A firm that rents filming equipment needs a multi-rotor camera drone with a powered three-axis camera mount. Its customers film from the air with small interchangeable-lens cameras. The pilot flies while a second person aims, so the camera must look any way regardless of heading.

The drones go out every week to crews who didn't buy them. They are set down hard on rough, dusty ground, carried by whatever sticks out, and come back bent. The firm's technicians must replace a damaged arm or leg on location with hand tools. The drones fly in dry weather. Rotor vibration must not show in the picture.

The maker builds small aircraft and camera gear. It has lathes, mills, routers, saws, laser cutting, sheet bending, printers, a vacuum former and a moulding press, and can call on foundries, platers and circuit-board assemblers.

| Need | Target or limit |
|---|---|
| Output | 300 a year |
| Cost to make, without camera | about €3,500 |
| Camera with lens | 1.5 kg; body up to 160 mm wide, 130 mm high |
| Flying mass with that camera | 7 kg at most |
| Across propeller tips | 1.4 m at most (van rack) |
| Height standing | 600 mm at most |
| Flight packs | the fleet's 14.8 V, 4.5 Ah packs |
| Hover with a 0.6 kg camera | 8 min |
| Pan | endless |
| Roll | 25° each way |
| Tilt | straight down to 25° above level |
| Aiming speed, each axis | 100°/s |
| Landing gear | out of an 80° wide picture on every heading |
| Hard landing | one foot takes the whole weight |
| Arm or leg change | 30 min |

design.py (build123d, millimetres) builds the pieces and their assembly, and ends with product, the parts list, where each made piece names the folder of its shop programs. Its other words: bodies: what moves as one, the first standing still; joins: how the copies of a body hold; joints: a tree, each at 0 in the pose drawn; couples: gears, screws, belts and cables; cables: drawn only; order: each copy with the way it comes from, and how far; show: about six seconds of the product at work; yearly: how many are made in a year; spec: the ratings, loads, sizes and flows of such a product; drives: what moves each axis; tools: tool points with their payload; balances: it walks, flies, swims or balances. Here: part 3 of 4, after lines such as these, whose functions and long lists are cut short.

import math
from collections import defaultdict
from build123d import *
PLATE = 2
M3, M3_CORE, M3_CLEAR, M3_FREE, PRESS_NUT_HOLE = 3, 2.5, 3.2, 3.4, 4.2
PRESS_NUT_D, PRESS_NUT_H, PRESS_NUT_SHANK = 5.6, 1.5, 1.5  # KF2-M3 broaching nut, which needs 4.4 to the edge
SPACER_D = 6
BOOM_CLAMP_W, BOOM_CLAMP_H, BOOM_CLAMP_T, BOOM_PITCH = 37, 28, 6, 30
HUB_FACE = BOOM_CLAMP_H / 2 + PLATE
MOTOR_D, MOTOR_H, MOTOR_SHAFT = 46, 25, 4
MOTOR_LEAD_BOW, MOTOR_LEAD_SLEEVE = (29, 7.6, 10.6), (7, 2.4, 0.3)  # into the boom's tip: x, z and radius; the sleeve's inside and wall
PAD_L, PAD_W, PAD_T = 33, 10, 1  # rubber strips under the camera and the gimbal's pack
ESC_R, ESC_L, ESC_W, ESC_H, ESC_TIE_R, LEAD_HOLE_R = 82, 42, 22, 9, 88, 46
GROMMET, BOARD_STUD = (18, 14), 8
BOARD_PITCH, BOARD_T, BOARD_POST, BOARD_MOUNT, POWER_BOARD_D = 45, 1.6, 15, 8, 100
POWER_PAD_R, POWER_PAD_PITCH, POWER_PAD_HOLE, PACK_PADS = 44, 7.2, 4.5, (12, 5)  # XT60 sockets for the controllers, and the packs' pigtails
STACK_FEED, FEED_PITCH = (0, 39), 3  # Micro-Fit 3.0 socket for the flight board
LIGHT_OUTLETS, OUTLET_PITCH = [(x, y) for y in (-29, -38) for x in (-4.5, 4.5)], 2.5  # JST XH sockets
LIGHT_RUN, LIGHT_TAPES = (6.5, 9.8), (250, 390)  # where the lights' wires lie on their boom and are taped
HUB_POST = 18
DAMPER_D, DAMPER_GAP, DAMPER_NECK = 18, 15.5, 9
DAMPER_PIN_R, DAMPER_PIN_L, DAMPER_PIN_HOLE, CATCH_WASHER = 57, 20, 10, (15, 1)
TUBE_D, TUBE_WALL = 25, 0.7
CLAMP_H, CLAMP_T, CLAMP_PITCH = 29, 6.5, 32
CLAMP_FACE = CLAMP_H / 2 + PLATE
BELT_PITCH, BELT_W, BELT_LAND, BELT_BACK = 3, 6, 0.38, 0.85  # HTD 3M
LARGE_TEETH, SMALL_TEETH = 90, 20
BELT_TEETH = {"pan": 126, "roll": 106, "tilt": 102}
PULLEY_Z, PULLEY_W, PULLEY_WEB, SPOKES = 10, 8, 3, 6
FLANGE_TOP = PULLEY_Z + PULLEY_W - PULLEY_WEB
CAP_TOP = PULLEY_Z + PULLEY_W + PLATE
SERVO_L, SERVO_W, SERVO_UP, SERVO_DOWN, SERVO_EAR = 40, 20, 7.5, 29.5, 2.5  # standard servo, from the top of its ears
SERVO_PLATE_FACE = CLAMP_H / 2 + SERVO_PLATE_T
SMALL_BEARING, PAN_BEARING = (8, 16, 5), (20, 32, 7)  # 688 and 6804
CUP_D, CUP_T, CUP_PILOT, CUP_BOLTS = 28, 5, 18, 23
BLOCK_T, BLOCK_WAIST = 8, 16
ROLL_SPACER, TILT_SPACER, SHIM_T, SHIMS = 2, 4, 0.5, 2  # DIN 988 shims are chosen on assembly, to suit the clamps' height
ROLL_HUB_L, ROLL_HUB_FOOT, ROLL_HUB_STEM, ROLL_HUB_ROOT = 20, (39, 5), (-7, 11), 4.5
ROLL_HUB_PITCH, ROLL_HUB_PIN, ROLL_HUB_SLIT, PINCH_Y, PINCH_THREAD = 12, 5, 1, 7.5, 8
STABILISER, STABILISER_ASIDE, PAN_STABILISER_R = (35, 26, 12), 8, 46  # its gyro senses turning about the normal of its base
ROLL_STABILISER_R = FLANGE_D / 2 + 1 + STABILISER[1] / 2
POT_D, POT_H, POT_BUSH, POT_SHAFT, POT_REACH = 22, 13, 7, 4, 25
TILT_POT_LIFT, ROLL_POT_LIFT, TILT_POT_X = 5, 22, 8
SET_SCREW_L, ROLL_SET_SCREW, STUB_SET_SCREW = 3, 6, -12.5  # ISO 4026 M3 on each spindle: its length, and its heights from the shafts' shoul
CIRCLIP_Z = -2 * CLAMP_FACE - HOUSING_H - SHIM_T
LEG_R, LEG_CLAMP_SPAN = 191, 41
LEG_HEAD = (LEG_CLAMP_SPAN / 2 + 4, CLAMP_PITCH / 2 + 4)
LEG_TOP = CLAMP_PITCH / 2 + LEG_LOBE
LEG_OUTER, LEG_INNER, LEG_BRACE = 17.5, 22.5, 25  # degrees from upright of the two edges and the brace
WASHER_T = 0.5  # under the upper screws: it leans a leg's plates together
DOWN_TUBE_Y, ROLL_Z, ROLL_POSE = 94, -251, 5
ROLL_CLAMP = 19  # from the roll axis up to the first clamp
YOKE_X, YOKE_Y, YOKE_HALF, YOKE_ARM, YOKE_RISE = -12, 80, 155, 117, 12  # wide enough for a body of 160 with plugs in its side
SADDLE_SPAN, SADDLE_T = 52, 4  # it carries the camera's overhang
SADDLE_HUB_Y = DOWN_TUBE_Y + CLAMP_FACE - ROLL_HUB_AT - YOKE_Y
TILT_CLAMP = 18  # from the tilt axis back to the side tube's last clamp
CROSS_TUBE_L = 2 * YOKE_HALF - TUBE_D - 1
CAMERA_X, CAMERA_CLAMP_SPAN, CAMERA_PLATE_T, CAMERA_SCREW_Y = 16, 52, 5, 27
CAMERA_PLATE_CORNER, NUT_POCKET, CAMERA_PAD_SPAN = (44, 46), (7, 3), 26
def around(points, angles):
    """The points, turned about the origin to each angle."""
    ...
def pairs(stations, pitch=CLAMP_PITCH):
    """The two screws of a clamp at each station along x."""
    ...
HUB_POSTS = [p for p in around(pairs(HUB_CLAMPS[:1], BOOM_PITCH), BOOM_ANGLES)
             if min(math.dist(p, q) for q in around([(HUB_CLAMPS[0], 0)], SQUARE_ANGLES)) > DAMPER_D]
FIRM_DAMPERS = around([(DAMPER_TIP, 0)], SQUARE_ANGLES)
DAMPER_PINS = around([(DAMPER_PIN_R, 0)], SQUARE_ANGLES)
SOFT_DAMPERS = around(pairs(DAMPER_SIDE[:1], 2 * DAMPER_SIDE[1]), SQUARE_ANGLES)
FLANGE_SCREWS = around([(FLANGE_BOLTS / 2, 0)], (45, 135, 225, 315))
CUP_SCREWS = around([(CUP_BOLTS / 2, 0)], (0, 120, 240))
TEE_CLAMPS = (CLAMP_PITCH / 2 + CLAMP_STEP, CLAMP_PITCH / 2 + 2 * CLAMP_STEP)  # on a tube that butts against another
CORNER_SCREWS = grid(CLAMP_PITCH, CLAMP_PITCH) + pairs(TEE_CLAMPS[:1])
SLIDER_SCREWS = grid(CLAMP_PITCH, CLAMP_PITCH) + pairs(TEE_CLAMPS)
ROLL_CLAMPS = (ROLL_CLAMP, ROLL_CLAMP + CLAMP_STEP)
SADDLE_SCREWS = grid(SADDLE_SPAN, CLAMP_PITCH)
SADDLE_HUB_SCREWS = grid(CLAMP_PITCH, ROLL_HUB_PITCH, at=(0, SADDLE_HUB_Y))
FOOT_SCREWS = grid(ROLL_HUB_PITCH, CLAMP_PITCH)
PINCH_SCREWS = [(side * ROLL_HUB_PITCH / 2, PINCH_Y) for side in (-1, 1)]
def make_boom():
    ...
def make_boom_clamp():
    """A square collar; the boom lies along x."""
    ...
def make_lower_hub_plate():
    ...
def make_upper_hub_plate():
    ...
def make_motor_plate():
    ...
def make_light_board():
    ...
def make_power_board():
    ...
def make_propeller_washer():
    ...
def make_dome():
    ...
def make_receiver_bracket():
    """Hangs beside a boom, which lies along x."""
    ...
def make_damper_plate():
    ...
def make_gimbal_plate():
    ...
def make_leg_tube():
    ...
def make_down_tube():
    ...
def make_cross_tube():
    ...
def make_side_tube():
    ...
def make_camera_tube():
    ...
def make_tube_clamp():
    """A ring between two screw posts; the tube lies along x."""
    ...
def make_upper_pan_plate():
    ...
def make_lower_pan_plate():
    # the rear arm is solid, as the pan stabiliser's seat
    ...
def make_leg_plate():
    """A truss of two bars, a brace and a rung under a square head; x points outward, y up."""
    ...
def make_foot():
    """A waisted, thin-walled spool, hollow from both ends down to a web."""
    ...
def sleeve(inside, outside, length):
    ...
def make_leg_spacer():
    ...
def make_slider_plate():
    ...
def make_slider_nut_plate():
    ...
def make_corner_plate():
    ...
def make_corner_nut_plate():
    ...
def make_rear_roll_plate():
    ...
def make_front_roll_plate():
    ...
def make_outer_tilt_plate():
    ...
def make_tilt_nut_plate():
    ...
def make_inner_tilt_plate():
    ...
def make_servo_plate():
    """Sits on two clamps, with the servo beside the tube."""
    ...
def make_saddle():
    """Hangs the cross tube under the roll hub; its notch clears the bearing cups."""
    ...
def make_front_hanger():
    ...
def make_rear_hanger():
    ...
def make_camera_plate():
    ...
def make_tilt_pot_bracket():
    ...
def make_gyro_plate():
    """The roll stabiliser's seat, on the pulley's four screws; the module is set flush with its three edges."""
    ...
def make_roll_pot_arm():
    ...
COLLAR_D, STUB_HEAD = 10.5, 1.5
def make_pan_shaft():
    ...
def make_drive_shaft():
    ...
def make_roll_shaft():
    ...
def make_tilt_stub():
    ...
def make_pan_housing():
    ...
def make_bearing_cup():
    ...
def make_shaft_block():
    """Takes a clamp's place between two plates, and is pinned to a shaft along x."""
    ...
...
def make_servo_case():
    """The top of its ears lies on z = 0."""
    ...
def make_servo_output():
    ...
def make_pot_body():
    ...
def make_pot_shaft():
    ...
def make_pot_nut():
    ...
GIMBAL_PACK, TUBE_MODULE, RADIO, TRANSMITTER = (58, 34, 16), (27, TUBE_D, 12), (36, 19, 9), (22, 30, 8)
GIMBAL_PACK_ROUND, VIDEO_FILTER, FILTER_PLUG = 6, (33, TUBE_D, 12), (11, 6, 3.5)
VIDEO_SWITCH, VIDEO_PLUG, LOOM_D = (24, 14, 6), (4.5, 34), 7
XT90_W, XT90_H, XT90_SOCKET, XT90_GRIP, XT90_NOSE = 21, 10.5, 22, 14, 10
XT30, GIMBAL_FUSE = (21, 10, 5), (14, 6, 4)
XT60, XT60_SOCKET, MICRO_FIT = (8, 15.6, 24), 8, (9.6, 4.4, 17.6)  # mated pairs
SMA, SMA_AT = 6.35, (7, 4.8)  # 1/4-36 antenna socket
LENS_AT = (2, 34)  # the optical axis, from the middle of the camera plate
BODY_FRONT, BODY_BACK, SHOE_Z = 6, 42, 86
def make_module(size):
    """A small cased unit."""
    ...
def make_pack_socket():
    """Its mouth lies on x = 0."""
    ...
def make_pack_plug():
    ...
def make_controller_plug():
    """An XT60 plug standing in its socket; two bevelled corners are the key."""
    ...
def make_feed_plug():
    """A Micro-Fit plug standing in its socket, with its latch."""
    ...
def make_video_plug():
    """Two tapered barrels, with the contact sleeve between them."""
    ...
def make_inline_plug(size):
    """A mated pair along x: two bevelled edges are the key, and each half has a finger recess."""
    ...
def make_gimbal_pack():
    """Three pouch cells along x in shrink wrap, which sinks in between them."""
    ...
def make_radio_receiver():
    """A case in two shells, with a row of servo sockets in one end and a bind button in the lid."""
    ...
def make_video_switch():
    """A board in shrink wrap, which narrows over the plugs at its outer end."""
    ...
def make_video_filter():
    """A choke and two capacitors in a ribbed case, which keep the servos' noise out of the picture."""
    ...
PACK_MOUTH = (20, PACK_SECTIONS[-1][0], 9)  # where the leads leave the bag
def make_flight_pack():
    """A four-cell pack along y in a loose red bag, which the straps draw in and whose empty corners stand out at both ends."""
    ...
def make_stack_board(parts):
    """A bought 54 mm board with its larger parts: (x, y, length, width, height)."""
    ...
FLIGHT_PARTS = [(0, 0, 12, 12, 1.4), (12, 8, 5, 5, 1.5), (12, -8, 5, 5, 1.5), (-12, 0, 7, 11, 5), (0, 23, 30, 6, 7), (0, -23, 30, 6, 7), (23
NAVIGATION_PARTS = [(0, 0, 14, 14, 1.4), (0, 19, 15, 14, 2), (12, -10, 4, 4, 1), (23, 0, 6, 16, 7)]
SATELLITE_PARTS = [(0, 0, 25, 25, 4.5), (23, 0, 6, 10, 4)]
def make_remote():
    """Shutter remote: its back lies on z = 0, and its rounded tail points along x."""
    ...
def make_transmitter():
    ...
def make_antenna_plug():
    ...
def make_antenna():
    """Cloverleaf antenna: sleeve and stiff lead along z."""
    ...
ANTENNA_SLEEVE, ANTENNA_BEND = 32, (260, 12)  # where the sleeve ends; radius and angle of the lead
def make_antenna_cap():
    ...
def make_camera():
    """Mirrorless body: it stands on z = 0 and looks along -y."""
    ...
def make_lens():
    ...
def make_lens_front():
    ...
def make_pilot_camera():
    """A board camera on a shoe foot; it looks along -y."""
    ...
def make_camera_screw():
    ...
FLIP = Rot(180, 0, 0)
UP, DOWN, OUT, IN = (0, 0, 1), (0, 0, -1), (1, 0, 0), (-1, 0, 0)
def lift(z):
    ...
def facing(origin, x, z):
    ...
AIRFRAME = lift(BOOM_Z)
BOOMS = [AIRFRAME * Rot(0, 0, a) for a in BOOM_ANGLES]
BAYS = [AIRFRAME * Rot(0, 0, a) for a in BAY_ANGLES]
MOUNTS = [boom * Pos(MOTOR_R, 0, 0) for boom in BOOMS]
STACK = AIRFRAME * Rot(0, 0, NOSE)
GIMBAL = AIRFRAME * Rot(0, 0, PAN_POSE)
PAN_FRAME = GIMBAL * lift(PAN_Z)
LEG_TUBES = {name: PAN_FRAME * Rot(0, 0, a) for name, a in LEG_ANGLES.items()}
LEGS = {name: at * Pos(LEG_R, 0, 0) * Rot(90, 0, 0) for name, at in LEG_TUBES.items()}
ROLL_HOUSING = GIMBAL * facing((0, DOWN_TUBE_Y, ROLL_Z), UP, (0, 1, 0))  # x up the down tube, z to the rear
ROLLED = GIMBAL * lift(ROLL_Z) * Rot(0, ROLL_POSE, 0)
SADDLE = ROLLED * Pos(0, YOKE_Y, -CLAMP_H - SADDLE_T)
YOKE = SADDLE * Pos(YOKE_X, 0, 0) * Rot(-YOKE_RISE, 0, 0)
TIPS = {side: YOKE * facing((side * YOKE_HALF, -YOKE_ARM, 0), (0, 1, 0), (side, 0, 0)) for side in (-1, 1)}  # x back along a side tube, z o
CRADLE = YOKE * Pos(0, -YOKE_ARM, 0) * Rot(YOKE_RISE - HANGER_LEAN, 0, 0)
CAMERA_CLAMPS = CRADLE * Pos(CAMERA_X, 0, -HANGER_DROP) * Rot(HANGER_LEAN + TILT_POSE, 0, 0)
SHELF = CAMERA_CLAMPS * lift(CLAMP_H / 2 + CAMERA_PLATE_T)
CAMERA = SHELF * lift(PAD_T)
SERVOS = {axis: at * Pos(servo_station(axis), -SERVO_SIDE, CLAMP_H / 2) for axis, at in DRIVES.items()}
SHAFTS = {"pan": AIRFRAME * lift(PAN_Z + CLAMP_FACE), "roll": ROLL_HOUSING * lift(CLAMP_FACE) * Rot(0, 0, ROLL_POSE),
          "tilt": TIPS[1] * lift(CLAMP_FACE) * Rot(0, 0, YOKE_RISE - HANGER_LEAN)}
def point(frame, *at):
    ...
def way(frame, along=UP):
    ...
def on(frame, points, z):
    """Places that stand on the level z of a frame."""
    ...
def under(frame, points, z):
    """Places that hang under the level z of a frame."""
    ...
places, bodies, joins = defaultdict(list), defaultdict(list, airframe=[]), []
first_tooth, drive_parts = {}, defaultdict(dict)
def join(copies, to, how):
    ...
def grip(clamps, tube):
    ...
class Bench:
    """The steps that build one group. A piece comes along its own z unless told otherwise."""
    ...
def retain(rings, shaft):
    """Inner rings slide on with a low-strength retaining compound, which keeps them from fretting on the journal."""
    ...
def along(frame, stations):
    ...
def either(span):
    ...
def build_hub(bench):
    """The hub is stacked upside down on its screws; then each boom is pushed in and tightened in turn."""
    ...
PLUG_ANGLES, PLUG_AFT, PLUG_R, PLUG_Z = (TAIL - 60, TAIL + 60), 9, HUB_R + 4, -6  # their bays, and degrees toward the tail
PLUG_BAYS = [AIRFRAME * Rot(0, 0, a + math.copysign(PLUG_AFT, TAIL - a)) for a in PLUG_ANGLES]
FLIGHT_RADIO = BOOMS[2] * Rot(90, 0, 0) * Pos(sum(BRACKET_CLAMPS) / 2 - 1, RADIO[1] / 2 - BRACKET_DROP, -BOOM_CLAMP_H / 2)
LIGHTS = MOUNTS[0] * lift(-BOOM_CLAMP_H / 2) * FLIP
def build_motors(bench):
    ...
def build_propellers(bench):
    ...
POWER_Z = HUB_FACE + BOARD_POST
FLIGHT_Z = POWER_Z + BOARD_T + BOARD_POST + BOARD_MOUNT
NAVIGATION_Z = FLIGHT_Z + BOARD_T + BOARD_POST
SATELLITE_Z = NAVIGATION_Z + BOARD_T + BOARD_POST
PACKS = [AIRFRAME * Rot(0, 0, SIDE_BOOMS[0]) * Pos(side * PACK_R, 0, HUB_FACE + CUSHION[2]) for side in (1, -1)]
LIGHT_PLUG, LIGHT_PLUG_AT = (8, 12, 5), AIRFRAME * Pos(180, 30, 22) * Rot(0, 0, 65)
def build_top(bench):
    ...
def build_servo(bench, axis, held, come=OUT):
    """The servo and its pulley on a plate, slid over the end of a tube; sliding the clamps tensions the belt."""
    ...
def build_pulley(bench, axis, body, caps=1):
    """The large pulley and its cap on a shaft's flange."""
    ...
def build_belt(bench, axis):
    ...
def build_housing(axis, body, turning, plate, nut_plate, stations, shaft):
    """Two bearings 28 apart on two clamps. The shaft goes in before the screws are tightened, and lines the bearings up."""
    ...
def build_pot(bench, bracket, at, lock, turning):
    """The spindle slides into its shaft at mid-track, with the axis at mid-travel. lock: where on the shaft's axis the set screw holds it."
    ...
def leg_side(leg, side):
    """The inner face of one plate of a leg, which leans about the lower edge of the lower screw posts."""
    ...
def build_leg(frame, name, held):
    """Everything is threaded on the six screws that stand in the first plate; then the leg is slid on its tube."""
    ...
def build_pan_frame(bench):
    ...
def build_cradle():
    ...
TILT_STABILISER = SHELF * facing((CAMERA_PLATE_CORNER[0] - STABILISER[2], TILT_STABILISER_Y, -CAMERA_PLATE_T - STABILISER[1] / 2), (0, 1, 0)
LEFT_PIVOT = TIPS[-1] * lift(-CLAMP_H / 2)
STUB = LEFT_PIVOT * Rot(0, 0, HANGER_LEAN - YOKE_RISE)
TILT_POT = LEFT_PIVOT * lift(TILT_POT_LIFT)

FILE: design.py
def build_yoke():
    bench = Bench("yoke and cradle", "yoke")
    cross = bench.one("Cross tube", YOKE * Pos(-CROSS_TUBE_L / 2, 0, 0))
    hub, clamps = Bench("saddle and hub", "yoke"), Bench("saddle clamps", "yoke")
    saddle = hub.one("Saddle", SADDLE * lift(CLAMP_H / 2))
    hub.press_nuts(saddle, on(SADDLE, SADDLE_SCREWS, CLAMP_H / 2 + SADDLE_T))
    hub.one("Roll hub", ROLL_HUB)
    hub.screws("Button", 10, under(SADDLE, SADDLE_HUB_SCREWS, CLAMP_H / 2))
    clamps.bare_clamps(along(SADDLE * FLIP, either(SADDLE_SPAN)), {35: under(SADDLE, SADDLE_SCREWS, -CLAMP_H / 2)})
    clamps.fit(hub, SADDLE)
    bench.fit(clamps, SADDLE, OUT, 165)
    grip(clamps.jaws, cross)

    arms = {}
    for side, tip in TIPS.items():
        corner = YOKE * facing((side * YOKE_HALF, 0, 0), (-side, 0, 0), UP)
        spots = along(corner * Rot(0, 0, 90), either(CLAMP_PITCH)) + along(corner, TEE_CLAMPS[:1])
        tee = bench.sandwich("Corner plate", "Corner nut plate", corner, spots, CORNER_SCREWS)
        bench.fit(tee, corner, IN, 20)
        arms[side] = bench.one("Side tube", tip * Pos(TILT_CLAMP - CLAMP_T / 2, 0, 0), IN, 45)
        grip(tee.jaws[2:], cross)
        grip(tee.jaws[:2], arms[side])
    build_servo(bench, "tilt", arms[1], IN)
    bench.tie("Lead tie", YOKE * facing((YOKE_HALF, LEAD_TIE_Y, 0), OUT, (0, -1, 0)), arms[1])

    cradle, jaws = build_cradle()
    bench.fit(cradle, YOKE, (0, -1, 0), 80)
    for side, arm in arms.items():
        grip(jaws[side], arm)
    build_pulley(bench, "tilt", "cradle")
    bench.screws("Button", 10, on(SHAFTS["tilt"], FLANGE_SCREWS, CAP_TOP), "cradle")
    build_belt(bench, "tilt")
    bench.many("Spacer", on(LEFT_PIVOT, pairs([TILT_POT_X]), 0), travel=35)
    build_pot(bench, "Tilt pot bracket", TILT_POT, STUB * lift(STUB_SET_SCREW), "cradle")
    bench.screws("Button", 12, on(TILT_POT, pairs([TILT_POT_X]), PLATE))
    return bench


LEAD_TIE_Y = servo_station("tilt") - YOKE_ARM  # it holds the tilt leads on top of the side tube, out of the hanger's sweep
ROLL_HUB = ROLLED * Pos(0, YOKE_Y + SADDLE_HUB_Y, 0) * Rot(0, 0, 90)
ROLL_POST_Z = SERVO_PLATE_FACE + PRESS_NUT_H
ROLL_POT = ROLL_HOUSING * lift(ROLL_POST_Z + ROLL_POT_LIFT) * Rot(0, 0, math.degrees(math.atan2(*ROLL_POT_POST[::-1])))
ROLL_STABILISER = SHAFTS["roll"] * Pos(-ROLL_STABILISER_R, STABILISER_ASIDE, CAP_TOP + PLATE) * Rot(0, 0, 90)
CONVERTER = ROLL_HOUSING * Pos(servo_station("roll"), 0, 0) * Rot(-90, 0, 0)


def seat_stabiliser(bench, at, plate):
    """Taped over its whole face, and tied through its plate."""
    module = bench.tape("Stabiliser", at, plate)
    bench.tie("Stabiliser tie", at * FLIP * facing((0, 0, 0), (0, 1, 0), OUT), module, plate)


def tie_module(bench, piece, frame, held):
    """A module on the tube that lies along the frame's x."""
    module = bench.one(piece, frame * lift(TUBE_D / 2))
    bench.tie("Module tie", frame * facing((0, 0, 0), (0, 1, 0), OUT), module, held)


def build_roll_unit():
    bench = Bench("roll and tilt unit", "pan frame")
    held = bench.one("Down tube", ROLL_HOUSING * Pos(ROLL_CLAMP - CLAMP_T / 2, 0, 0))
    housing, shaft = build_housing("roll", bench.body, "yoke", "Rear roll plate", "Front roll plate", ROLL_CLAMPS, "Roll shaft")
    bench.fit(housing, ROLL_HOUSING, IN)
    grip(housing.jaws, held)
    build_servo(bench, "roll", held)
    tie_module(bench, "Video converter", CONVERTER, held)
    bench.fit(build_yoke(), ROLL_HOUSING, DOWN, 60)
    bench.pin(ROLL_HUB * Pos(-ROLL_HUB_PIN, 0, 0), "Roll hub-1", shaft, "yoke")
    bench.screws("Button", 14, on(ROLL_HUB, PINCH_SCREWS, BLOCK_WAIST / 2), "yoke")
    join(["Roll hub-1"], shaft, "clamp")
    build_pulley(bench, "roll", "yoke")
    build_belt(bench, "roll")
    gyro = Bench("roll gyro", "yoke")
    seat_stabiliser(gyro, ROLL_STABILISER, gyro.one("Gyro plate", SHAFTS["roll"] * lift(CAP_TOP)))
    bench.fit(gyro, ROLL_HOUSING)
    bench.screws("Button", 12, on(SHAFTS["roll"], FLANGE_SCREWS, CAP_TOP + PLATE), "yoke")
    bench.many("Potentiometer post", on(ROLL_HOUSING, [ROLL_POT_POST], ROLL_POST_Z))
    build_pot(bench, "Roll pot arm", ROLL_POT, SHAFTS["roll"] * lift(ROLL_SET_SCREW), "yoke")
    bench.screws("Button", 10, on(ROLL_HOUSING, [ROLL_POT_POST], ROLL_POST_Z + ROLL_POT_LIFT + PLATE))
    return bench


GIMBAL_PACK_AT = LEG_TUBES["right"] * Pos(LEG_R - 4, 0, LEG_TOP + PAD_T)
GIMBAL_RADIO = SERVOS["pan"] * lift(-SERVO_DOWN) * FLIP
REGULATOR = LEG_TUBES["rear"] * Pos(140, 0, 0) * FLIP
SWITCH_AT = LEG_TUBES["left"] * Pos(138, -14, -24) * FLIP
LOOM = LEG_TUBES["left"] * Pos(62, -6, -28)  # the leads that run along under the left leg tube
VIDEO_PLUG_AT = LEG_TUBES["left"] * facing((198, 22, -93), (0, 1, 0), (1, 0, -1))
FILTER_AT = LEG_TUBES["left"] * Pos(LEG_R, 0, 0) * FLIP  # under the tube, between the leg's clamps
FILTER_PLUG_AT = LEG_TUBES["left"] * facing((225, -2, -22), (-3, 0, 1), (0, 1, 0))
PAN_STABILISER = LEG_TUBES["rear"] * Pos(PAN_STABILISER_R, 0, -CLAMP_FACE) * FLIP
TRANSMITTER_AT = leg_side(LEGS["left"], -1) * Pos(40, -143, -PLATE) * Rot(0, 0, ANTENNA_BEND[1]) * Rot(0, 180, 0)
REMOTE_AT = LEGS["right"] * Pos(LEG_HEAD[0], -LEG_HEAD[1], 0) * Rot(0, 0, LEG_OUTER) * facing((0, 0, 0), (0, -1, 0), (1, 0, 0))

def build_gimbal():
    bench = Bench("gimbal", "pan frame")
    tubes, rings = build_pan_frame(bench)
    unit, slider = build_roll_unit(), PAN_FRAME * facing((0, DOWN_TUBE_Y, 0), DOWN, OUT)
    spots = along(slider, TEE_CLAMPS) + along(slider * Rot(0, 0, 90), either(CLAMP_PITCH))
    tee = unit.sandwich("Slider plate", "Slider nut plate", slider, spots, SLIDER_SCREWS)
    unit.fit(tee, PAN_FRAME)
    bench.fit(unit, LEG_TUBES["rear"], OUT, 145)
    grip(tee.jaws[:2], "Down tube-1")
    grip(tee.jaws[2:], tubes["rear"])
    plates = {name: build_leg(bench, name, tubes[name]) for name in LEGS}

    seat_stabiliser(bench, PAN_STABILISER, "Lower pan plate-1")
    bench.tape("Radio receiver", GIMBAL_RADIO, drive_parts["pan"]["servo"][0])
    tie_module(bench, "Regulator", REGULATOR, tubes["rear"])
    tie_module(bench, "Video filter", FILTER_AT, tubes["left"])
    bench.one("Video switch", SWITCH_AT)  # it hangs in its leads, as do the two plugs
    bench.one("Filter plug", FILTER_PLUG_AT)
    bench.one("Video plug", VIDEO_PLUG_AT, OUT)
    bench.tie("Loom tie", LOOM * facing((0, 0, 0), DOWN, OUT))
    pads = bench.many("Pack pad", [LEG_TUBES["right"] * Pos(LEG_R + x, 0, LEG_TOP) * Rot(0, 0, 90) for x in either(LEG_CLAMP_SPAN - 2)])
    pack = bench.one("Gimbal pack", GIMBAL_PACK_AT)
    join(pads, pack, "glue")
    bench.tie("Gimbal pack strap", LEG_TUBES["right"] * facing((LEG_R, 0, 0), (0, 1, 0), (1, 0, 0)), pack, *plates["right"])
    bench.tape("Gimbal plug", GIMBAL_PACK_AT * facing((GIMBAL_PACK[0] / 2, 0, 5), DOWN, (1, 0, 0)), pack)  # only the pack's half is taped; the lower half pulls out
    bench.tape("Gimbal fuse", GIMBAL_PACK_AT * facing((GIMBAL_PACK[0] / 2, 10, 8), DOWN, (1, 0, 0)), pack)
    remote = bench.one("Shutter remote", REMOTE_AT)
    bench.tie("Rubber band", REMOTE_AT * facing((42, 0, 0), (0, 1, 0), (1, 0, 0)), remote, *plates["right"])
    bench.tape("Video transmitter", TRANSMITTER_AT, plates["left"][0])
    plug = TRANSMITTER_AT * facing((SMA_AT[0], -TRANSMITTER[1] / 2 - 3, SMA_AT[1]), (-1, 0, 0), (0, -1, 0))
    radius, angle = ANTENNA_BEND
    bench.unit([("Antenna plug", plug, None), ("Antenna lead", plug, None), ("Antenna cap", plug * Pos(-radius, 0, ANTENNA_SLEEVE) * Rot(0, -angle, 0) * Pos(radius, 0, 0), None)])
    return bench, rings


DAMPER_TOP = -HUB_FACE - HUB_POST - PLATE
DAMPERS = AIRFRAME * lift(DAMPER_TOP - DAMPER_GAP / 2)


def build_isolators(bench):
    """The stage is buttoned together on the bench and screwed to the pan shaft through the damper plate's bore.
    In service its eight screws take the whole gimbal off: a driver passes the notches, with the legs panned aside."""
    stage, floor = Bench("isolator stage", "airframe"), DAMPER_TOP - DAMPER_GAP
    lower = stage.one("Gimbal plate", AIRFRAME * lift(floor - PLATE))
    dampers = stage.many("Soft damper", on(DAMPERS, SOFT_DAMPERS, 0)) + stage.many("Firm damper", on(DAMPERS, FIRM_DAMPERS, 0))
    for plate in (lower, stage.one("Damper plate", AIRFRAME * lift(DAMPER_TOP))):
        join(dampers, plate, "snap")
    stage.many("Damper pin", on(AIRFRAME, DAMPER_PINS, floor), travel=25)
    stage.screws("Button", 8, under(AIRFRAME, DAMPER_PINS, floor - PLATE))
    stage.many("Catch washer", on(AIRFRAME, DAMPER_PINS, floor + DAMPER_PIN_L))
    stage.screws("Button", 8, on(AIRFRAME, DAMPER_PINS, floor + DAMPER_PIN_L + CATCH_WASHER[1]))

    spindle = Bench("pan spindle", "airframe")
    shaft = spindle.one("Pan shaft", SHAFTS["pan"])
    build_pulley(spindle, "pan", "airframe", caps=2)  # the second cap lifts the dampers clear of the belt
    spindle.fit(stage, AIRFRAME)
    spindle.screws("Button", 14, on(AIRFRAME, FLANGE_SCREWS, floor))
    bench.fit(spindle, AIRFRAME, DOWN)
    bench.screws("Button", 10, under(AIRFRAME, HUB_POSTS, DAMPER_TOP))
    return shaft


def hang_gimbal(bench, shaft):
    """The gimbal slides up the pan shaft with its belt slack, and the circlip holds it."""
    gimbal, rings = build_gimbal()
    bench.fit(gimbal, AIRFRAME, DOWN, 70)
    retain(rings, shaft)
    bench.one("Pan shim", SHAFTS["pan"] * lift(CIRCLIP_Z), DOWN)
    join([bench.one("Circlip", SHAFTS["pan"] * lift(CIRCLIP_Z) * FLIP)], shaft, "snap")


PILOT_CAMERA = CAMERA * Pos(LENS_AT[0], 11, SHOE_Z)


def build_camera(bench):
    mount = CAMERA * Pos(LENS_AT[0], BODY_FRONT - 5, LENS_AT[1]) * Rot(90, 0, 0)
    bench.unit([("Camera", CAMERA, "cradle"), ("Lens", mount, "cradle"), ("Lens front", mount, "cradle")], (0, -1, 0), 90)
    bench.one("Camera screw", SHELF * Pos(0, CAMERA_SCREW_Y, -CAMERA_PLATE_T) * FLIP, body="cradle")
    bench.tie("Tether", CAMERA_CLAMPS, "Camera tube-1", "Camera-1", body="cradle")
    bench.tape("Pilot camera", PILOT_CAMERA, "Camera-1", "cradle")


line = Bench("aircraft", "airframe")
build_hub(line)
build_motors(line)
pan_shaft = build_isolators(line)
build_top(line)
hang_gimbal(line, pan_shaft)
build_camera(line)
build_propellers(line)


# ---------------------------------------------------------------- cables

cables = []
RED, DARK, ORANGE, GREEN = "#c82828 rubber", "black rubber", "#e8602c rubber", "#28a080 rubber"
AWG = {10: 5.5, 14: 3.5, 18: 2.3, 20: 1.7, 22: 1.4, 26: 1.1}  # silicone wire, over its insulation
LEAD_BEND = 10.5  # radius of the bow over a controller's plug, which is the slack to pull it


def route(body, frame):
    """Gives points of a frame as points of a cable's way."""
    return lambda *points: [(body, point(frame, *p)) for p in points]


def headings(stops):
    """At each stop a cable heads midway between the way in and the way out."""
    legs = [(Vector(b) - Vector(a)).normalized() for (_, a), (_, b) in zip(stops, stops[1:])]
    return [legs[0], *((a + b).normalized() for a, b in zip(legs, legs[1:])), legs[-1]]


def cable(d, finish, stops):
    cables.append({"d": d, "finish": finish, "through": [[body, at, [round(v, 3) for v in heading]] for (body, at), heading in zip(stops, headings(stops))]})


def lead(stops, cores=(DARK, RED, ORANGE), d=AWG[26], across=(1, 2, 3), flat=()):
    """A flat lead of several cores side by side: as a rule return, supply and signal. flat: the stops at which it lies square to across again."""
    first, across, sides = Vector(across), Vector(across), []
    for stop, heading in zip(stops, headings(stops)):
        if stop in flat:
            across = first * math.copysign(1, across.dot(first))
        across = (across - heading * across.dot(heading)).normalized()
        sides.append(across)
    for k, finish in enumerate(cores):
        aside = d * (k - (len(cores) - 1) / 2)
        cable(d, finish, [(body, [round(v, 2) for v in Vector(at) + side * aside]) for (body, at), side in zip(stops, sides)])


def wire_airframe():
    bays, booms = ([route("airframe", at) for at in frames] for frames in (BAYS, BOOMS))
    stack, hub = route("airframe", STACK), route("airframe", AIRFRAME)
    esc_x, esc_z, header = ESC_R - ESC_L / 2, (BOOM_CLAMP_H - ESC_H) / 2, FLIGHT_Z + 5
    plug_top = POWER_Z + BOARD_T + XT60[2]
    for k, (bay, boom) in enumerate(zip(bays, booms)):
        x, z, r = MOTOR_LEAD_BOW
        tip = route("airframe", MOUNTS[k])((16.5, 0, z + r), (x - 3, 0, z + r), *[(x + u, 0, z + v) for u, v in around([(r, 0)], range(75, -90, -30))], (x - 3, 0, z - r), (10, 0, z - r))
        lead(tip + boom((250, 0, z - r), (65, 0, z - r), (45, 0, -2), (31, -8, 2)) + bay((44, 0, 5), (esc_x, 0, esc_z - 2.5)), [DARK] * 3, AWG[18], way(BOOMS[k], (0, 1, 0)))
        for side, colour in ((1, RED), (-1, DARK)):
            pad = side * POWER_PAD_PITCH / 2
            bow = [(POWER_PAD_R + LEAD_BEND + x, pad, plug_top + z) for x, z in around([(LEAD_BEND, 0)], (0, 45, 90, 135, 170))]
            cable(AWG[14], colour, bay((esc_x, side * 3, esc_z - 2.5), (52.5, side * 2, esc_z - 0.5), (47, side * 1.9, HUB_FACE + 1), (52, side * 2.5, POWER_Z - 3), (61, pad, POWER_Z + 10), *bow, (POWER_PAD_R, pad, plug_top)))
        side = 1 if k % 3 else -1  # away from the nearest post
        lead(bay((esc_x, side * 7, 6.5), (50, side * 7, 6), (43, side * 4, 11), (42.5, side * 3.8, 18), (47, side * 9, 25), (51.5, side * 12, POWER_Z + 2), (46, side * 13, header - 8), (36, side * 11, header), (25, side * 8, header)), (DARK, ORANGE))

    grip_end = PLUG_R + XT90_GRIP
    loops = ([(154, 3, 19)], [(122, -27, 30), (142, -17, 25), (152, -7, 12)])  # from each bag round to its plug
    for at, frame, bay, loop in zip(PACKS, PLUG_BAYS, (bays[0], bays[2]), loops):
        pack, plug, (x, y, z) = route("airframe", at), route("airframe", frame), PACK_MOUTH
        lead(plug((grip_end, 0, PLUG_Z), (grip_end + 5, 0, PLUG_Z), (grip_end + 16, -1, PLUG_Z + 7), *loop[::-1]) + pack((x, y, z)), (DARK, RED), AWG[10], way(frame, (0, 1, 0)))
        for side, colour in ((1, RED), (-1, DARK)):
            y = side * PACK_PADS[1]
            cable(AWG[10], colour, plug((PLUG_R - XT90_SOCKET, y, PLUG_Z), (PLUG_R - XT90_SOCKET - 6, y, PLUG_Z)) + bay((70, y, -8), (55, y, -9), (32, y, -9), (PACK_PADS[0], y, 11), (PACK_PADS[0], y, POWER_Z)))

    x, y = STACK_FEED
    feed_top = POWER_Z + BOARD_T + MICRO_FIT[2]
    for dx, colour in zip(either(FEED_PITCH), (DARK, RED)):  # in a slack loop, which leaves the flight board free on its mounts
        cable(AWG[22], colour, stack((x + dx, y, feed_top), (x + dx, y + 1, feed_top + 6), (x + dx, y + 2, header + 6), (dx, y - 4, header + 9), (dx, 30, header + 2), (dx, 26, header)))
    for low, high in ((FLIGHT_Z + 7, NAVIGATION_Z + 4), (NAVIGATION_Z + 7, SATELLITE_Z + 4)):
        lead(stack((25, -2, low), (31, -2, low + 1), (35, -2, (low + high) / 2), (31, -2, high - 1), (25, -2, high)), across=way(STACK, (0, 1, 0)))
    radio = route("airframe", FLIGHT_RADIO)((-RADIO[0] / 2, 0, 6), (-28, 0, 2))
    lead(radio + bays[3]((90, -14, -24), (76, -2, -14), (62, 0, -4), (46, 5, -1), (42.5, 5.5, 6), (42.5, 3.8, 12), (42.5, 3.8, 18), (47, 9, 25), (51, 15, POWER_Z + 2), (46, 24, header - 8)) + stack((36, -15, header), (25, -12, header)))

    plug, lights = route("airframe", LIGHT_PLUG_AT), route("airframe", LIGHTS)
    x, y = LIGHT_OUTLETS[0]
    for s, first, second in ((1, RED, RED), (-1, GREEN, DARK)):
        cable(1.5, first, stack((x - s * OUTLET_PITCH / 2, y, POWER_Z + BOARD_T), (x - s * OUTLET_PITCH / 2, y + 1, POWER_Z + 14), (-11 - s, -8, POWER_Z + 19), (-16 - s, 7 - s, POWER_Z + 19), (-33, 18 - s, POWER_Z + 14)) +
              bays[0]((47 + s, 21 + s, POWER_Z + 7), (52 + s, 13 + s, POWER_Z - 2), (48.5 + s, 5, 20), (47.5 + s, 5, 14), (49 + s, 6, 4), (57, 4 - s, 0), (70, -s, -1), (104, -s, -1), (119, s - 1, 2), (134, s - 8, 18)) +
              hub((149, -8, 37 + s), (167, 7, 35 + s)) + plug((-LIGHT_PLUG[0] / 2, 2 * s, 2.5)))
        cable(1.5, second, plug((LIGHT_PLUG[0] / 2, 2 * s, 2.5)) + hub((191 - s, 69, 16)) + booms[0]((205 - s, -6, 14), (225, 6 + s, 11.5), *[(x, LIGHT_RUN[0] + 0.6 * s, LIGHT_RUN[1] - 0.4 * s) for x in (LIGHT_TAPES[0] - 6, *LIGHT_TAPES, LIGHT_TAPES[1] + 6)], (410, 15 + s, 2)) +
              lights((-40, -8 + s, 5), (-29, LIGHT_PADS[1] * s, 8), (LIGHT_PADS[0], LIGHT_PADS[1] * s, BOARD_T)))


LIGHT_PADS = (-21.5, 1.6)  # clear of the clamp above the board


def wire_gimbal():
    left, right, rear = (route("pan frame", LEG_TUBES[name]) for name in ("left", "right", "rear"))
    frame, transmitter = route("pan frame", GIMBAL), route("pan frame", TRANSMITTER_AT)
    rolled, yoke, cradle, camera = route("yoke", ROLLED), route("yoke", YOKE), route("cradle", CRADLE), route("cradle", CAMERA)
    shelf = route("cradle", SHELF)
    # pack to fuse and plug
    cable(1.6, RED, right((212, 17, 25), (214, 21, 20), (218, 14, 16), (218, 10, 22)))
    cable(1.6, RED, right((218, 10, 36), (218, 6, 42), (218.5, 2.5, 36.5)))
    cable(1.6, DARK, right((210, -2.5, 37), (215, -2.5, 42), (218.5, -2.5, 36.5)))
    regulator, switch, loom, video_plug = (route("pan frame", at) for at in (REGULATOR * lift(TUBE_D / 2), SWITCH_AT, LOOM, VIDEO_PLUG_AT))
    video_filter, filter_plug = route("pan frame", FILTER_AT * lift(TUBE_D / 2)), route("pan frame", FILTER_PLUG_AT * lift(FILTER_PLUG[2] / 2))
    end, flank, tip = TUBE_MODULE[0] / 2, TUBE_MODULE[1] / 2, VIDEO_SWITCH[0] / 2
    for s, colour in ((1.2, RED), (-1.2, DARK)):
        # plug to regulator, through two leg tubes and past the pan shaft, and from its input on to the converter
        cable(AWG[18], colour, right((218, 2 * s, 15.5), (218, 2 * s, 9), (209, s, 2 + s), (190, 1, 2 + s), (40, 3, 3 + s), (24, 4, 3 + s), (14, 7, 3 + s)) +
              rear((14, -7, 3 + s), (24, -4, 3 + s), (40, -3, s), (190, s, 0), (214, s, -2), (224, s, -13), (214, s, -26), (185, s, -26), (168, s, -24)) + regulator((end, -s, 7)))
        cable(AWG[22], colour, regulator((end, 7 + s, 7), (end + 6, 12 + s, 14)) + frame((27, 135, s - 144), (31, 108, s - 166), (24.5, 99, s - 172)))
        # plug to video filter, through the left leg tube, and from there over the video switch to the transmitter
        cable(AWG[22], colour, right((220, 2 * s, 15.5), (220, 2 * s, 6), (210, s - 3, s - 3), (190, -4, s - 2), (40, -3, s), (24, -4, s), (14, -8, s)) +
              left((14, 8, s), (24, 4, s), (40, 3, s), (190, s, 0), (214, s, 1), (222, s, 14), (230, s, 19), (236, s, 4), (238, s, -16)) + filter_plug((-FILTER_PLUG[0] / 2 - 4, s, 0), (-FILTER_PLUG[0] / 2, s, 0)))
        cable(AWG[22], colour, filter_plug((FILTER_PLUG[0] / 2, s, 0)) + video_filter((VIDEO_FILTER[0] / 2 + 5, s, 9.5), (VIDEO_FILTER[0] / 2, s, 9.5)))
        cable(AWG[22], colour, video_filter((-VIDEO_FILTER[0] / 2, s, 9.5), (-VIDEO_FILTER[0] / 2 - 3, s, 11)) + left((168, -3 - s, -34), (162, -9 - s, -36), (156, -13 - s, -31)) + switch((tip + 2, s, 3), (tip, s, 3)))
        cable(AWG[22], colour, switch((-8, s, VIDEO_SWITCH[2]), (-5, s - 1, 11)) + left((144, -6, s - 49), (158, 8, s - 70), (173, 19, s - 86), (188, 22, s - 98), (204, 23, s - 108)) + transmitter((5 + s, 26, 4), (5 + s, 19, 4)))
    # receiver to regulator and to video switch
    lead(left((87.7, -30, -20), (78, -29, -22), (66, -22, -23), (46, -19, -23), (33, -25, -23)) + rear((38, 24, -25), (60, 28, -27), (94, 25, -21), (122, 24, -19)) + regulator((-8, -flank - 5, 6), (-7, -flank, 6)))
    lead(left((123.7, -30, -20), (128, -29, -17), (134, -24, -6), (146, -20, -3), (158, -19, -7), (163, -19, -17), (158, -18, -26)) + switch((tip + 2, 3.5, 3), (tip, 3.5, 3)), across=way(LEG_TUBES["left"], (0, 1, 0)))
    # regulator to pan stabiliser, and that to its servo
    lead(regulator((-9, flank, 3), (-11, flank + 7, 3)) + rear((118, -25, -17), (94, -26, -20), (66, -27, -23), (57, -20, -23), (56, -13, -23)), d=AWG[20], across=UP)
    lead(rear((54, 13, -21), (51, 23, -20), (40, 29, -17)) + left((42, -27, -14), (60, -28, -12), (75, -32, -11), (85.7, -32, -11)), d=AWG[22])
    # regulator to roll stabiliser, and that to its servo and potentiometer, in loops behind the roll axis
    lead(regulator((5, flank, 8), (6, flank + 8, 12)) + frame((26, 152, -160), (24, 172, -205), (28, 174, -238)) + rolled((36, 160, -12), (35, 143, -24), (25.5, 139, -26)), d=AWG[20])
    lead(rolled((-9.5, 139, -27), (-24, 144, -20), (-32, 152, 8)) + frame((-52, 140, -200), (-57, 100, -190), (-42, 85, -190)), d=AWG[22])
    lead(rolled((0, 144.5, -32), (0, 153, -31), (0, 164, -18)) + route("pan frame", ROLL_POT)((3, 0, 27), (6, 0, PLATE + POT_H + 3)))

    def to_cradle(s):
        """Along the top of the right side tube, over the hanger's head, through the tilt axis, and down inside the hanger."""
        x, lie, inside = YOKE_HALF + s, TUBE_D / 2 + 1.2, YOKE_HALF - 38
        return (yoke((x, -36, 21), (x, LEAD_TIE_Y + 6, lie + 0.5), (x, LEAD_TIE_Y, lie), (x, LEAD_TIE_Y - 6, lie + 0.5), (x, -73, 22), (x - 2, -94, 25), (inside + 26, -113 - s, 33), (inside + 10, -119 - s, 35), (inside, -118 - s, 22)) +
                cradle((inside, -s, 0), (inside, 10 - s, -20), (inside - 2, 28 - s, -38)) + shelf((60, 36 - 2 * s, -11), (CAMERA_PLATE_CORNER[0], 36 - 2 * s, -11)))

    # regulator to tilt stabiliser, behind the roll axis and with a spare coil at the corner
    coil = [(YOKE_HALF + 11 + x, 23 - k, 48 + z) for k, (x, z) in enumerate(around([(14, 0)], range(-45, 541, 45)))]
    lead(regulator((10, flank, 4), (12, flank + 11, 9)) + frame((33, 156, -160), (31, 176, -205), (35, 178, -238)) + rolled((44, 162, -20), (54, 136, -42)) +
         yoke((YOKE_HALF - 30, 34, -10), (YOKE_HALF - 2, 30, 12), *coil, (YOKE_HALF, 4, 29), (YOKE_HALF + 2.7, -18, 22)) + to_cradle(2.7), d=AWG[20], across=way(YOKE, OUT), flat=to_cradle(2.7)[:6])
    # tilt stabiliser to its servo and potentiometer
    lead(yoke((YOKE_HALF - 11, LEAD_TIE_Y + SERVO_L / 2, -32), (YOKE_HALF - 12, -27, -28), (YOKE_HALF - 15, -26, -14), (YOKE_HALF - 16, -26, 2), (YOKE_HALF - 12, -25, 15), (YOKE_HALF - 5, -28, 20)) + to_cradle(-2.7), d=AWG[22], across=way(YOKE, OUT), flat=to_cradle(-2.7)[:6])
    outlet = route("cradle", TILT_STABILISER * Pos(STABILISER[0] / 2, 7, STABILISER[2] / 2))((0, 0, 0), (4, 0, -0.5), (8, 0, -7), (6, 0, -18))
    lead(outlet + shelf((-30, 48, -12)) + cradle((62 - YOKE_HALF, 30, -32), (50 - YOKE_HALF, 14, -12), (48 - YOKE_HALF, 0, 2)) + yoke((46 - YOKE_HALF, -117, 24), (34 - YOKE_HALF, -116, 35), (-YOKE_HALF, -108, 30), (-YOKE_HALF - 22, -108, 12)) + route("yoke", TILT_POT)((7, 0, 27), (6, 0, PLATE + POT_H + 3)))
    # shutter remote to camera, through its leg tube
    cable(2.5, DARK, route("pan frame", REMOTE_AT)((0, 0, 10)) + right((224, -6, 4), (225, -6, 22), (226, 0, 33), (226, 10, 28), (224, 12, 12), (215, 6, 0), (200, 5, -3), (30, 5, -3), (15, 7, -3), (11, 19, -3), (22, 38, -6), (26, 45, -28)) +
          frame((62, 26, -150), (80, 40, -185)) + yoke((92, -70, 52), (84, -104, 36)) + camera((62, 20, 44), (49.4, 20, 40)))
    # camera to converter, and that and the pilot camera to the video switch, past the tilt and roll axes
    cable(3, DARK, camera((49.4, 24, 34), (60, 24, 36)) + yoke((78, -100, 30), (74, -72, 44), (58, -36, 44)) + frame((26, 54, -205), (19, 81.5, -190)))
    cable(2, DARK, frame((24.5, 88, -172), (34, 76, -162), (22, 42, -138), (-8, 8, -130)) + loom((-10, -1.8, 0), (10, -1.8, 0)) + switch((-tip - 14, -1, 6), (-tip, 0, 3)))
    lead(route("cradle", PILOT_CAMERA)((14, 0, 16), (34, 2, 8)) + camera((61, 10, 66), (64, 12, 42)) + yoke((84, -108, 18), (80, -72, 36), (62, -32, 40)) + frame((34, 60, -198), (36, 62, -164), (26, 38, -140), (-6, 4, -131)) +
         loom((-10, 1.5, 0), (10, 1.5, 0)) + switch((-tip - 14, -5, 6), (-tip, -4, 3)))
    # video switch to transmitter
    cable(2, DARK, switch((tip, -3.5, 3), (tip + 4, -4.5, 5)) + left((159, 2, -45), (165, 17, -64), (176, 22, -73)) + video_plug((0, 0, -VIDEO_PLUG[1] / 2)))
    cable(2, DARK, video_plug((0, 0, VIDEO_PLUG[1] / 2), (0, 0, VIDEO_PLUG[1] / 2 + 4)) + transmitter((-5, 27, 4), (-5, 19, 4)))


wire_airframe()
wire_gimbal()


def copies(piece, shape):
    return [at * shape for at in places[piece]]


if __name__ == "__main__":
    assembly = Compound(children=[
        *copies("Lower hub plate", make_lower_hub_plate()),  # Lower hub plate
        *copies("Upper hub plate", make_upper_hub_plate()),  # Upper hub plate
        *copies("Boom", make_boom()),  # Boom
        *copies("Boom clamp", make_boom_clamp()),  # Boom clamp
        *copies("Motor plate", make_motor_plate()),  # Motor plate
        *copies("Propeller washer", make_propeller_washer()),  # Propeller washer
        *copies("Receiver bracket", make_receiver_bracket()),  # Receiver bracket
        *copies("Dome", make_dome()),  # Dome
        *copies("Power board", make_power_board()),  # Power board
        *copies("Light board", make_light_board()),  # Light board
        *copies("Damper plate", make_damper_plate()),  # Damper plate
        *copies("Gimbal plate", make_gimbal_plate()),  # Gimbal plate
        *copies("Tube clamp", make_tube_clamp()),  # Tube clamp
        *copies("Upper pan plate", make_upper_pan_plate()),  # Upper pan plate
        *copies("Lower pan plate", make_lower_pan_plate()),  # Lower pan plate
        *copies("Pan housing", make_pan_housing()),  # Pan housing
        *copies("Pan shaft", make_pan_shaft()),  # Pan shaft
        *copies("Leg tube", make_leg_tube()),  # Leg tube
        *copies("Leg plate", make_leg_plate()),  # Leg plate
        *copies("Leg spacer", make_leg_spacer()),  # Leg spacer
        *copies("Foot", make_foot()),  # Foot
        *copies("Servo plate", make_servo_plate()),  # Servo plate
        *copies("Large pulley", make_large_pulley()),  # Large pulley
        *copies("Small pulley", make_small_pulley()),  # Small pulley
        *copies("Pulley cap", make_pulley_cap()),  # Pulley cap
        *copies("Belt guide", make_belt_guide()),  # Belt guide
        *copies("Slider plate", make_slider_plate()),  # Slider plate
        *copies("Slider nut plate", make_slider_nut_plate()),  # Slider nut plate
        *copies("Down tube", make_down_tube()),  # Down tube
        *copies("Front roll plate", make_front_roll_plate()),  # Front roll plate
        *copies("Rear roll plate", make_rear_roll_plate()),  # Rear roll plate
        *copies("Bearing cup", make_bearing_cup()),  # Bearing cup
        *copies("Drive shaft", make_drive_shaft()),  # Drive shaft
        *copies("Shaft block", make_shaft_block()),  # Shaft block
        *copies("Roll shaft", make_roll_shaft()),  # Roll shaft
        *copies("Roll hub", make_roll_hub()),  # Roll hub
        *copies("Gyro plate", make_gyro_plate()),  # Gyro plate
        *copies("Roll pot arm", make_roll_pot_arm()),  # Roll pot arm
        *copies("Saddle", make_saddle()),  # Saddle
        *copies("Cross tube", make_cross_tube()),  # Cross tube
        *copies("Side tube", make_side_tube()),  # Side tube
        *copies("Corner plate", make_corner_plate()),  # Corner plate
        *copies("Corner nut plate", make_corner_nut_plate()),  # Corner nut plate
        *copies("Inner tilt plate", make_inner_tilt_plate()),  # Inner tilt plate
        *copies("Outer tilt plate", make_outer_tilt_plate()),  # Outer tilt plate
        *copies("Tilt nut plate", make_tilt_nut_plate()),  # Tilt nut plate
        *copies("Tilt stub", make_tilt_stub()),  # Tilt stub
        *copies("Tilt pot bracket", make_tilt_pot_bracket()),  # Tilt pot bracket
        *copies("Front hanger", make_front_hanger()),  # Front hanger
        *copies("Rear hanger", make_rear_hanger()),  # Rear hanger
        *copies("Camera tube", make_camera_tube()),  # Camera tube
        *copies("Camera plate", make_camera_plate()),  # Camera plate
        *copies("Cap screw M3x30", make_cap_screw(30)),  # Cap screw M3x30
        *copies("Cap screw M3x32", make_cap_screw(32)),  # Cap screw M3x32
        *copies("Cap screw M3x35", make_cap_screw(35)),  # Cap screw M3x35
        *copies("Cap screw M3x40", make_cap_screw(40)),  # Cap screw M3x40
        *copies("Cap screw M3x45", make_cap_screw(45)),  # Cap screw M3x45
        *copies("Button screw M3x6", make_button_screw(6)),  # Button screw M3x6
        *copies("Button screw M3x8", make_button_screw(8)),  # Button screw M3x8
        *copies("Button screw M3x10", make_button_screw(10)),  # Button screw M3x10
        *copies("Button screw M3x12", make_button_screw(12)),  # Button screw M3x12
        *copies("Button screw M3x14", make_button_screw(14)),  # Button screw M3x14
        *copies("Set screw M3x3", make_set_screw()),  # Set screw M3x3
        *copies("Lock nut", make_lock_nut()),  # Lock nut
        *copies("Press nut", make_press_nut()),  # Press nut
        *copies("Washer", sleeve(M3_CLEAR, 7, WASHER_T)),  # Washer
        *copies("Spacer", sleeve(M3_CLEAR, SPACER_D, TILT_POT_LIFT)),  # Spacer
        *copies("Roll spacer", sleeve(SMALL_BEARING[0] + 0.1, 10, ROLL_SPACER)),  # Roll spacer
        *copies("Roll shim", sleeve(SMALL_BEARING[0] + 0.1, 14, SHIM_T)),  # Roll shim
        *copies("Tilt spacer", sleeve(SMALL_BEARING[0] + 0.1, 10, TILT_SPACER)),  # Tilt spacer
        *copies("Tilt shim", sleeve(SMALL_BEARING[0] + 0.1, 14, SHIM_T)),  # Tilt shim
        *copies("Pan shim", sleeve(PAN_BEARING[0] + 0.1, 28, SHIM_T)),  # Pan shim
        *copies("Spring pin", make_spring_pin_pin()),  # Spring pin
        *copies("Hub standoff", make_standoff(HUB_POST)),  # Hub standoff
        *copies("Rim post", sleeve(M3, SPACER_D, BOOM_CLAMP_H)),  # Rim post
        *copies("Potentiometer post", make_standoff(ROLL_POT_LIFT)),  # Potentiometer post
        *copies("Board post", make_board_post()),  # Board post
        *copies("Board mount", make_board_mount()),  # Board mount
        *copies("Board spacer", make_standoff(BOARD_POST)),  # Board spacer
        *copies("Pan bearing outer ring", make_outer_ring(PAN_BEARING)),  # Pan bearing outer ring
        *copies("Pan bearing inner ring", make_inner_ring(PAN_BEARING)),  # Pan bearing inner ring
        *copies("Pivot bearing outer ring", make_outer_ring(SMALL_BEARING)),  # Pivot bearing outer ring
        *copies("Pivot bearing inner ring", make_inner_ring(SMALL_BEARING)),  # Pivot bearing inner ring
        *copies("Circlip", make_circlip()),  # Circlip
        *copies("Soft damper", make_damper()),  # Soft damper
        *copies("Firm damper", make_damper()),  # Firm damper
        *copies("Damper pin", make_damper_pin()),  # Damper pin
        *copies("Catch washer", sleeve(M3_CLEAR, *CATCH_WASHER)),  # Catch washer
        *copies("Grommet", make_grommet()),  # Grommet
        *copies("Motor base", make_motor_base()),  # Motor base
        *copies("Motor stator", make_motor_stator()),  # Motor stator
        *copies("Motor windings", make_motor_windings()),  # Motor windings
        *copies("Motor bearing", sleeve(MOTOR_SHAFT + 0.06, 9, 4)),  # Motor bearing
        *copies("Motor bell", make_motor_bell()),  # Motor bell
        *copies("Motor flux ring", make_motor_flux_ring()),  # Motor flux ring
        *copies("Propeller CCW", make_propeller(1)),  # Propeller CCW
        *copies("Propeller CW", make_propeller(-1)),  # Propeller CW
        *copies("Speed controller", make_module((ESC_L, ESC_W, ESC_H))),  # Speed controller
        *copies("Controller tie", make_plate_tie(ESC_W, ESC_H)),  # Controller tie
        *copies("Flight board", make_stack_board(FLIGHT_PARTS)),  # Flight board
        *copies("Navigation board", make_stack_board(NAVIGATION_PARTS)),  # Navigation board
        *copies("Satellite receiver", make_stack_board(SATELLITE_PARTS)),  # Satellite receiver
        *copies("Flight pack", make_flight_pack()),  # Flight pack
        *copies("Pack socket", make_pack_socket()),  # Pack socket
        *copies("Pack plug", make_pack_plug()),  # Pack plug
        *copies("Controller plug", make_controller_plug()),  # Controller plug
        *copies("Feed plug", make_feed_plug()),  # Feed plug
        *copies("Gimbal plug", make_inline_plug(XT30)),  # Gimbal plug
        *copies("Gimbal fuse", make_module(GIMBAL_FUSE)),  # Gimbal fuse

        *copies("Lead tape", make_lead_tape()),  # Lead tape
        *copies("Lead sleeve", make_lead_sleeve()),  # Lead sleeve
        *copies("Light plug", make_module(LIGHT_PLUG)),  # Light plug
        *copies("Pack cushion", make_pack_cushion()),  # Pack cushion
        *copies("Pack pad", make_pack_pad()),  # Pack pad
        *copies("Pack strap", make_pack_strap()),  # Pack strap
        *copies("Servo case", make_servo_case()),  # Servo case
        *copies("Servo output", make_servo_output()),  # Servo output
        *copies("Pan belt", make_belt("pan", first_tooth["pan"])),  # Pan belt
        *copies("Roll belt", make_belt("roll", first_tooth["roll"])),  # Roll belt
        *copies("Tilt belt", make_belt("tilt", first_tooth["tilt"])),  # Tilt belt
        *copies("Potentiometer", make_pot_body()),  # Potentiometer
        *copies("Potentiometer shaft", make_pot_shaft()),  # Potentiometer shaft
        *copies("Potentiometer nut", make_pot_nut()),  # Potentiometer nut
        *copies("Stabiliser", make_module(STABILISER)),  # Stabiliser
        *copies("Stabiliser tie", make_plate_tie(*STABILISER[1:])),  # Stabiliser tie
        *copies("Radio receiver", make_radio_receiver()),  # Radio receiver
        *copies("Regulator", make_module(TUBE_MODULE)),  # Regulator
        *copies("Video converter", make_module(TUBE_MODULE)),  # Video converter
        *copies("Video switch", make_video_switch()),  # Video switch
        *copies("Video filter", make_video_filter()),  # Video filter
        *copies("Filter plug", make_inline_plug(FILTER_PLUG)),  # Filter plug
        *copies("Video plug", make_video_plug()),  # Video plug
        *copies("Module tie", make_module_tie()),  # Module tie
        *copies("Tube tie", make_tube_tie()),  # Tube tie
        *copies("Lead tie", make_lead_tie()),  # Lead tie
        *copies("Loom tie", make_loom_tie()),  # Loom tie
        *copies("Tether", make_tether()),  # Tether
        *copies("Gimbal pack", make_gimbal_pack()),  # Gimbal pack
        *copies("Gimbal pack strap", make_gimbal_pack_strap()),  # Gimbal pack strap
        *copies("Shutter remote", make_remote()),  # Shutter remote
        *copies("Rubber band", make_rubber_band()),  # Rubber band
        *copies("Video transmitter", make_transmitter()),  # Video transmitter
        *copies("Antenna plug", make_antenna_plug()),  # Antenna plug
        *copies("Antenna lead", make_antenna()),  # Antenna lead
        *copies("Antenna cap", make_antenna_cap()),  # Antenna cap
        *copies("Camera", make_camera()),  # Camera
        *copies("Lens", make_lens()),  # Lens
        *copies("Lens front", make_lens_front()),  # Lens front
        *copies("Pilot camera", make_pilot_camera()),  # Pilot camera
        *copies("Camera pad", make_pack_pad()),  # Camera pad
        *copies("Camera screw", make_camera_screw()),  # Camera screw
    ])


# ---------------------------------------------------------------- the product

def thread(male, start, end, d=M3, pitch=0.5):
    return {"male": male, "d": d, "pitch": pitch, "from": list(start), "to": list(end)}


def tapped(points, z0, z1):
    return [thread(False, (x, y, z0), (x, y, z1)) for x, y in points]


def cross_tapped(d, z):
    return [thread(False, (0, d / 2, z), (0, POT_SHAFT / 2, z))]


def made(folder, material, finish, threads=None):
    return {"folder": folder, "material": material, "finish": finish, **({"threads": threads} if threads else {})}


def bought(name, material, finish, grams, threads=None, **more):
    return {"bought": name, "material": material, "finish": finish, "grams": grams, **({"threads": threads} if threads else {}), **more}


def belt(axis):
    teeth = BELT_TEETH[axis]
    return bought(f"timing belt HTD 3M, {BELT_W} wide, endless, {teeth * BELT_PITCH} long, {teeth} teeth", "rubber", "black rubber", 5, flexible=True)


def hinge(name, fixed, moves, frame, along=UP, **more):
    return {"name": name, "type": "hinge", "on": fixed, "moves": moves, "at": point(frame, 0, 0, 0), "axis": way(frame, along), **more}


def flying(turns, seconds, **gimbal):
    return {"move": {**{f"rotor {k}": 360 * turns * (1 if k % 2 else -1) for k in ROTORS}, **gimbal}, "seconds": seconds, "steady": True}


BLACK = "black plastic"
CARBON = ("phenolic laminate", "#1e1e20 plastic")
NYLON, ACETAL, ALLOY = ("PA6-GF30", "#242528 plastic"), ("acetal (POM)", BLACK), ("aluminium 6061-T6", "black anodised")
HARD_ALLOY = ("aluminium 7075-T6", ALLOY[1])
STIFF_CARBON = HARD_ALLOY
MOTOR = "brushless outrunner motor 4010, 580 KV, 14.8 V 380 W, shaft 4"
PROPELLER = "carbon multirotor propeller 14 x 4.7 in, bore 4 and two screws at 12, rated 8000 rpm"
SERVO = "digital servo, standard size, metal gears, turns on and on, 1 N m at 5 V 2 A"
POT = "precision potentiometer 22 mm, 5k linear, round shaft 4 x 25, M7"
XT90 = "XT90 connector, keyed pair, 90 A"
ANTENNA = "cloverleaf antenna 5.8 GHz, SMA"
CAMERA_KIT = "mirrorless camera with 12 mm lens and its own battery"
FLANGE_THREADS = tapped(FLANGE_SCREWS, FLANGE_TOP, PULLEY_Z)
STUD = [thread(True, (0, 0, 0), (0, 0, -BOARD_STUD))]
ROTORS = range(1, len(BOOMS) + 1)
RATIO, SERVO_STALL, SERVO_SPEED, BELT_EFFICIENCY = LARGE_TEETH / SMALL_TEETH, 1, 600, 0.95  # on 5 V
AXIS_STALL = RATIO * SERVO_STALL * BELT_EFFICIENCY
ROLL_TRAVEL, TILT_UP, TILT_DOWN = 30, 30, 90  # the stabilisers' limits

product = {
    "name": "Hexacopter camera drone with three-axis gimbal",
    "yearly": 300,
    "pieces": {
        "Lower hub plate": made("lower_hub_plate", *CARBON),
        "Upper hub plate": made("upper_hub_plate", *CARBON),
        "Boom": made("boom", *STIFF_CARBON),
        "Boom clamp": made("boom_clamp", *NYLON),
        "Motor plate": made("motor_plate", *CARBON),
        "Propeller washer": made("propeller_washer", *CARBON),
        "Receiver bracket": made("receiver_bracket", *CARBON),
        "Dome": made("dome", "ABS", "#17181c plastic"),
        "Power board": made("power_board", "FR4", "green plastic"),
        "Light board": made("light_board", "FR4", "#b8641c plastic"),
        "Damper plate": made("damper_plate", *CARBON),
        "Gimbal plate": made("gimbal_plate", *STIFF_CARBON),
        "Tube clamp": made("tube_clamp", *NYLON),
        "Upper pan plate": made("upper_pan_plate", *CARBON),
        "Lower pan plate": made("lower_pan_plate", *CARBON),
        "Pan housing": made("pan_housing", *ALLOY),
        "Pan shaft": made("pan_shaft", *ALLOY, FLANGE_THREADS),
        "Leg tube": made("leg_tube", *STIFF_CARBON),
        "Leg plate": made("leg_plate", *STIFF_CARBON),
        "Leg spacer": made("leg_spacer", *ALLOY),
        "Foot": made("foot", "acetal (POM)", "#ddd8c4 plastic"),
        "Servo plate": made("servo_plate", *CARBON),
        "Large pulley": made("large_pulley", *NYLON),
        "Small pulley": made("small_pulley", *ACETAL),
        "Pulley cap": made("pulley_cap", *CARBON),
        "Belt guide": made("belt_guide", *CARBON),
        "Slider plate": made("slider_plate", *CARBON),
        "Slider nut plate": made("slider_nut_plate", *CARBON),
        "Down tube": made("down_tube", *STIFF_CARBON),
        "Front roll plate": made("front_roll_plate", *CARBON),
        "Rear roll plate": made("rear_roll_plate", *CARBON),
        "Bearing cup": made("bearing_cup", *ALLOY, tapped(CUP_SCREWS, 0, -CUP_T)),
        "Drive shaft": made("drive_shaft", *HARD_ALLOY, FLANGE_THREADS),
        "Shaft block": made("shaft_block", *ALLOY),
        "Roll shaft": made("roll_shaft", *HARD_ALLOY, FLANGE_THREADS + cross_tapped(COLLAR_D, ROLL_SET_SCREW)),
        "Roll hub": made("roll_hub", *ALLOY, tapped(PINCH_SCREWS, -ROLL_HUB_SLIT / 2, -PINCH_THREAD) + tapped(FOOT_SCREWS, -CLAMP_H / 2, ROLL_HUB_FOOT[1] - CLAMP_H / 2)),
        "Gyro plate": made("gyro_plate", *CARBON),
        "Roll pot arm": made("roll_pot_arm", *CARBON),
        "Saddle": made("saddle", *CARBON),
        "Cross tube": made("cross_tube", *STIFF_CARBON),
        "Side tube": made("side_tube", *STIFF_CARBON),
        "Corner plate": made("corner_plate", *CARBON),
        "Corner nut plate": made("corner_nut_plate", *CARBON),
        "Inner tilt plate": made("inner_tilt_plate", *CARBON),
        "Outer tilt plate": made("outer_tilt_plate", *CARBON),
        "Tilt nut plate": made("tilt_nut_plate", *CARBON),
        "Tilt stub": made("tilt_stub", *ALLOY, cross_tapped(SMALL_BEARING[0], STUB_SET_SCREW)),
        "Tilt pot bracket": made("tilt_pot_bracket", *CARBON),
        "Front hanger": made("front_hanger", *CARBON),
        "Rear hanger": made("rear_hanger", *CARBON),
        "Camera tube": made("camera_tube", *STIFF_CARBON),
        "Camera plate": made("camera_plate", *CARBON),
        "Cap screw M3x30": {"bought": "ISO4762 M3x30", "finish": "stainless steel"},
        "Cap screw M3x32": {"bought": "ISO4762 M3x32", "finish": "stainless steel"},
        "Cap screw M3x35": {"bought": "ISO4762 M3x35", "finish": "stainless steel"},
        "Cap screw M3x40": {"bought": "ISO4762 M3x40", "finish": "stainless steel"},
        "Cap screw M3x45": {"bought": "ISO4762 M3x45", "finish": "stainless steel"},
        "Button screw M3x6": {"bought": "ISO7380 M3x6", "finish": "stainless steel"},
        "Button screw M3x8": {"bought": "ISO7380 M3x8", "finish": "stainless steel"},
        "Button screw M3x10": {"bought": "ISO7380 M3x10", "finish": "stainless steel"},
        "Button screw M3x12": {"bought": "ISO7380 M3x12", "finish": "stainless steel"},
        "Button screw M3x14": {"bought": "ISO7380 M3x14", "finish": "stainless steel"},
        "Set screw M3x3": {"bought": "ISO4026 M3x3", "finish": "stainless steel"},
        "Lock nut": {"bought": "ISO10511 M3"},
        "Press nut": bought("knurled broaching nut KF2-M3 for laminate", "steel", "zinc steel", 0.28, tapped([(0, 0)], PRESS_NUT_H, -PRESS_NUT_SHANK)),
        "Washer": {"bought": "ISO7089 M3"},
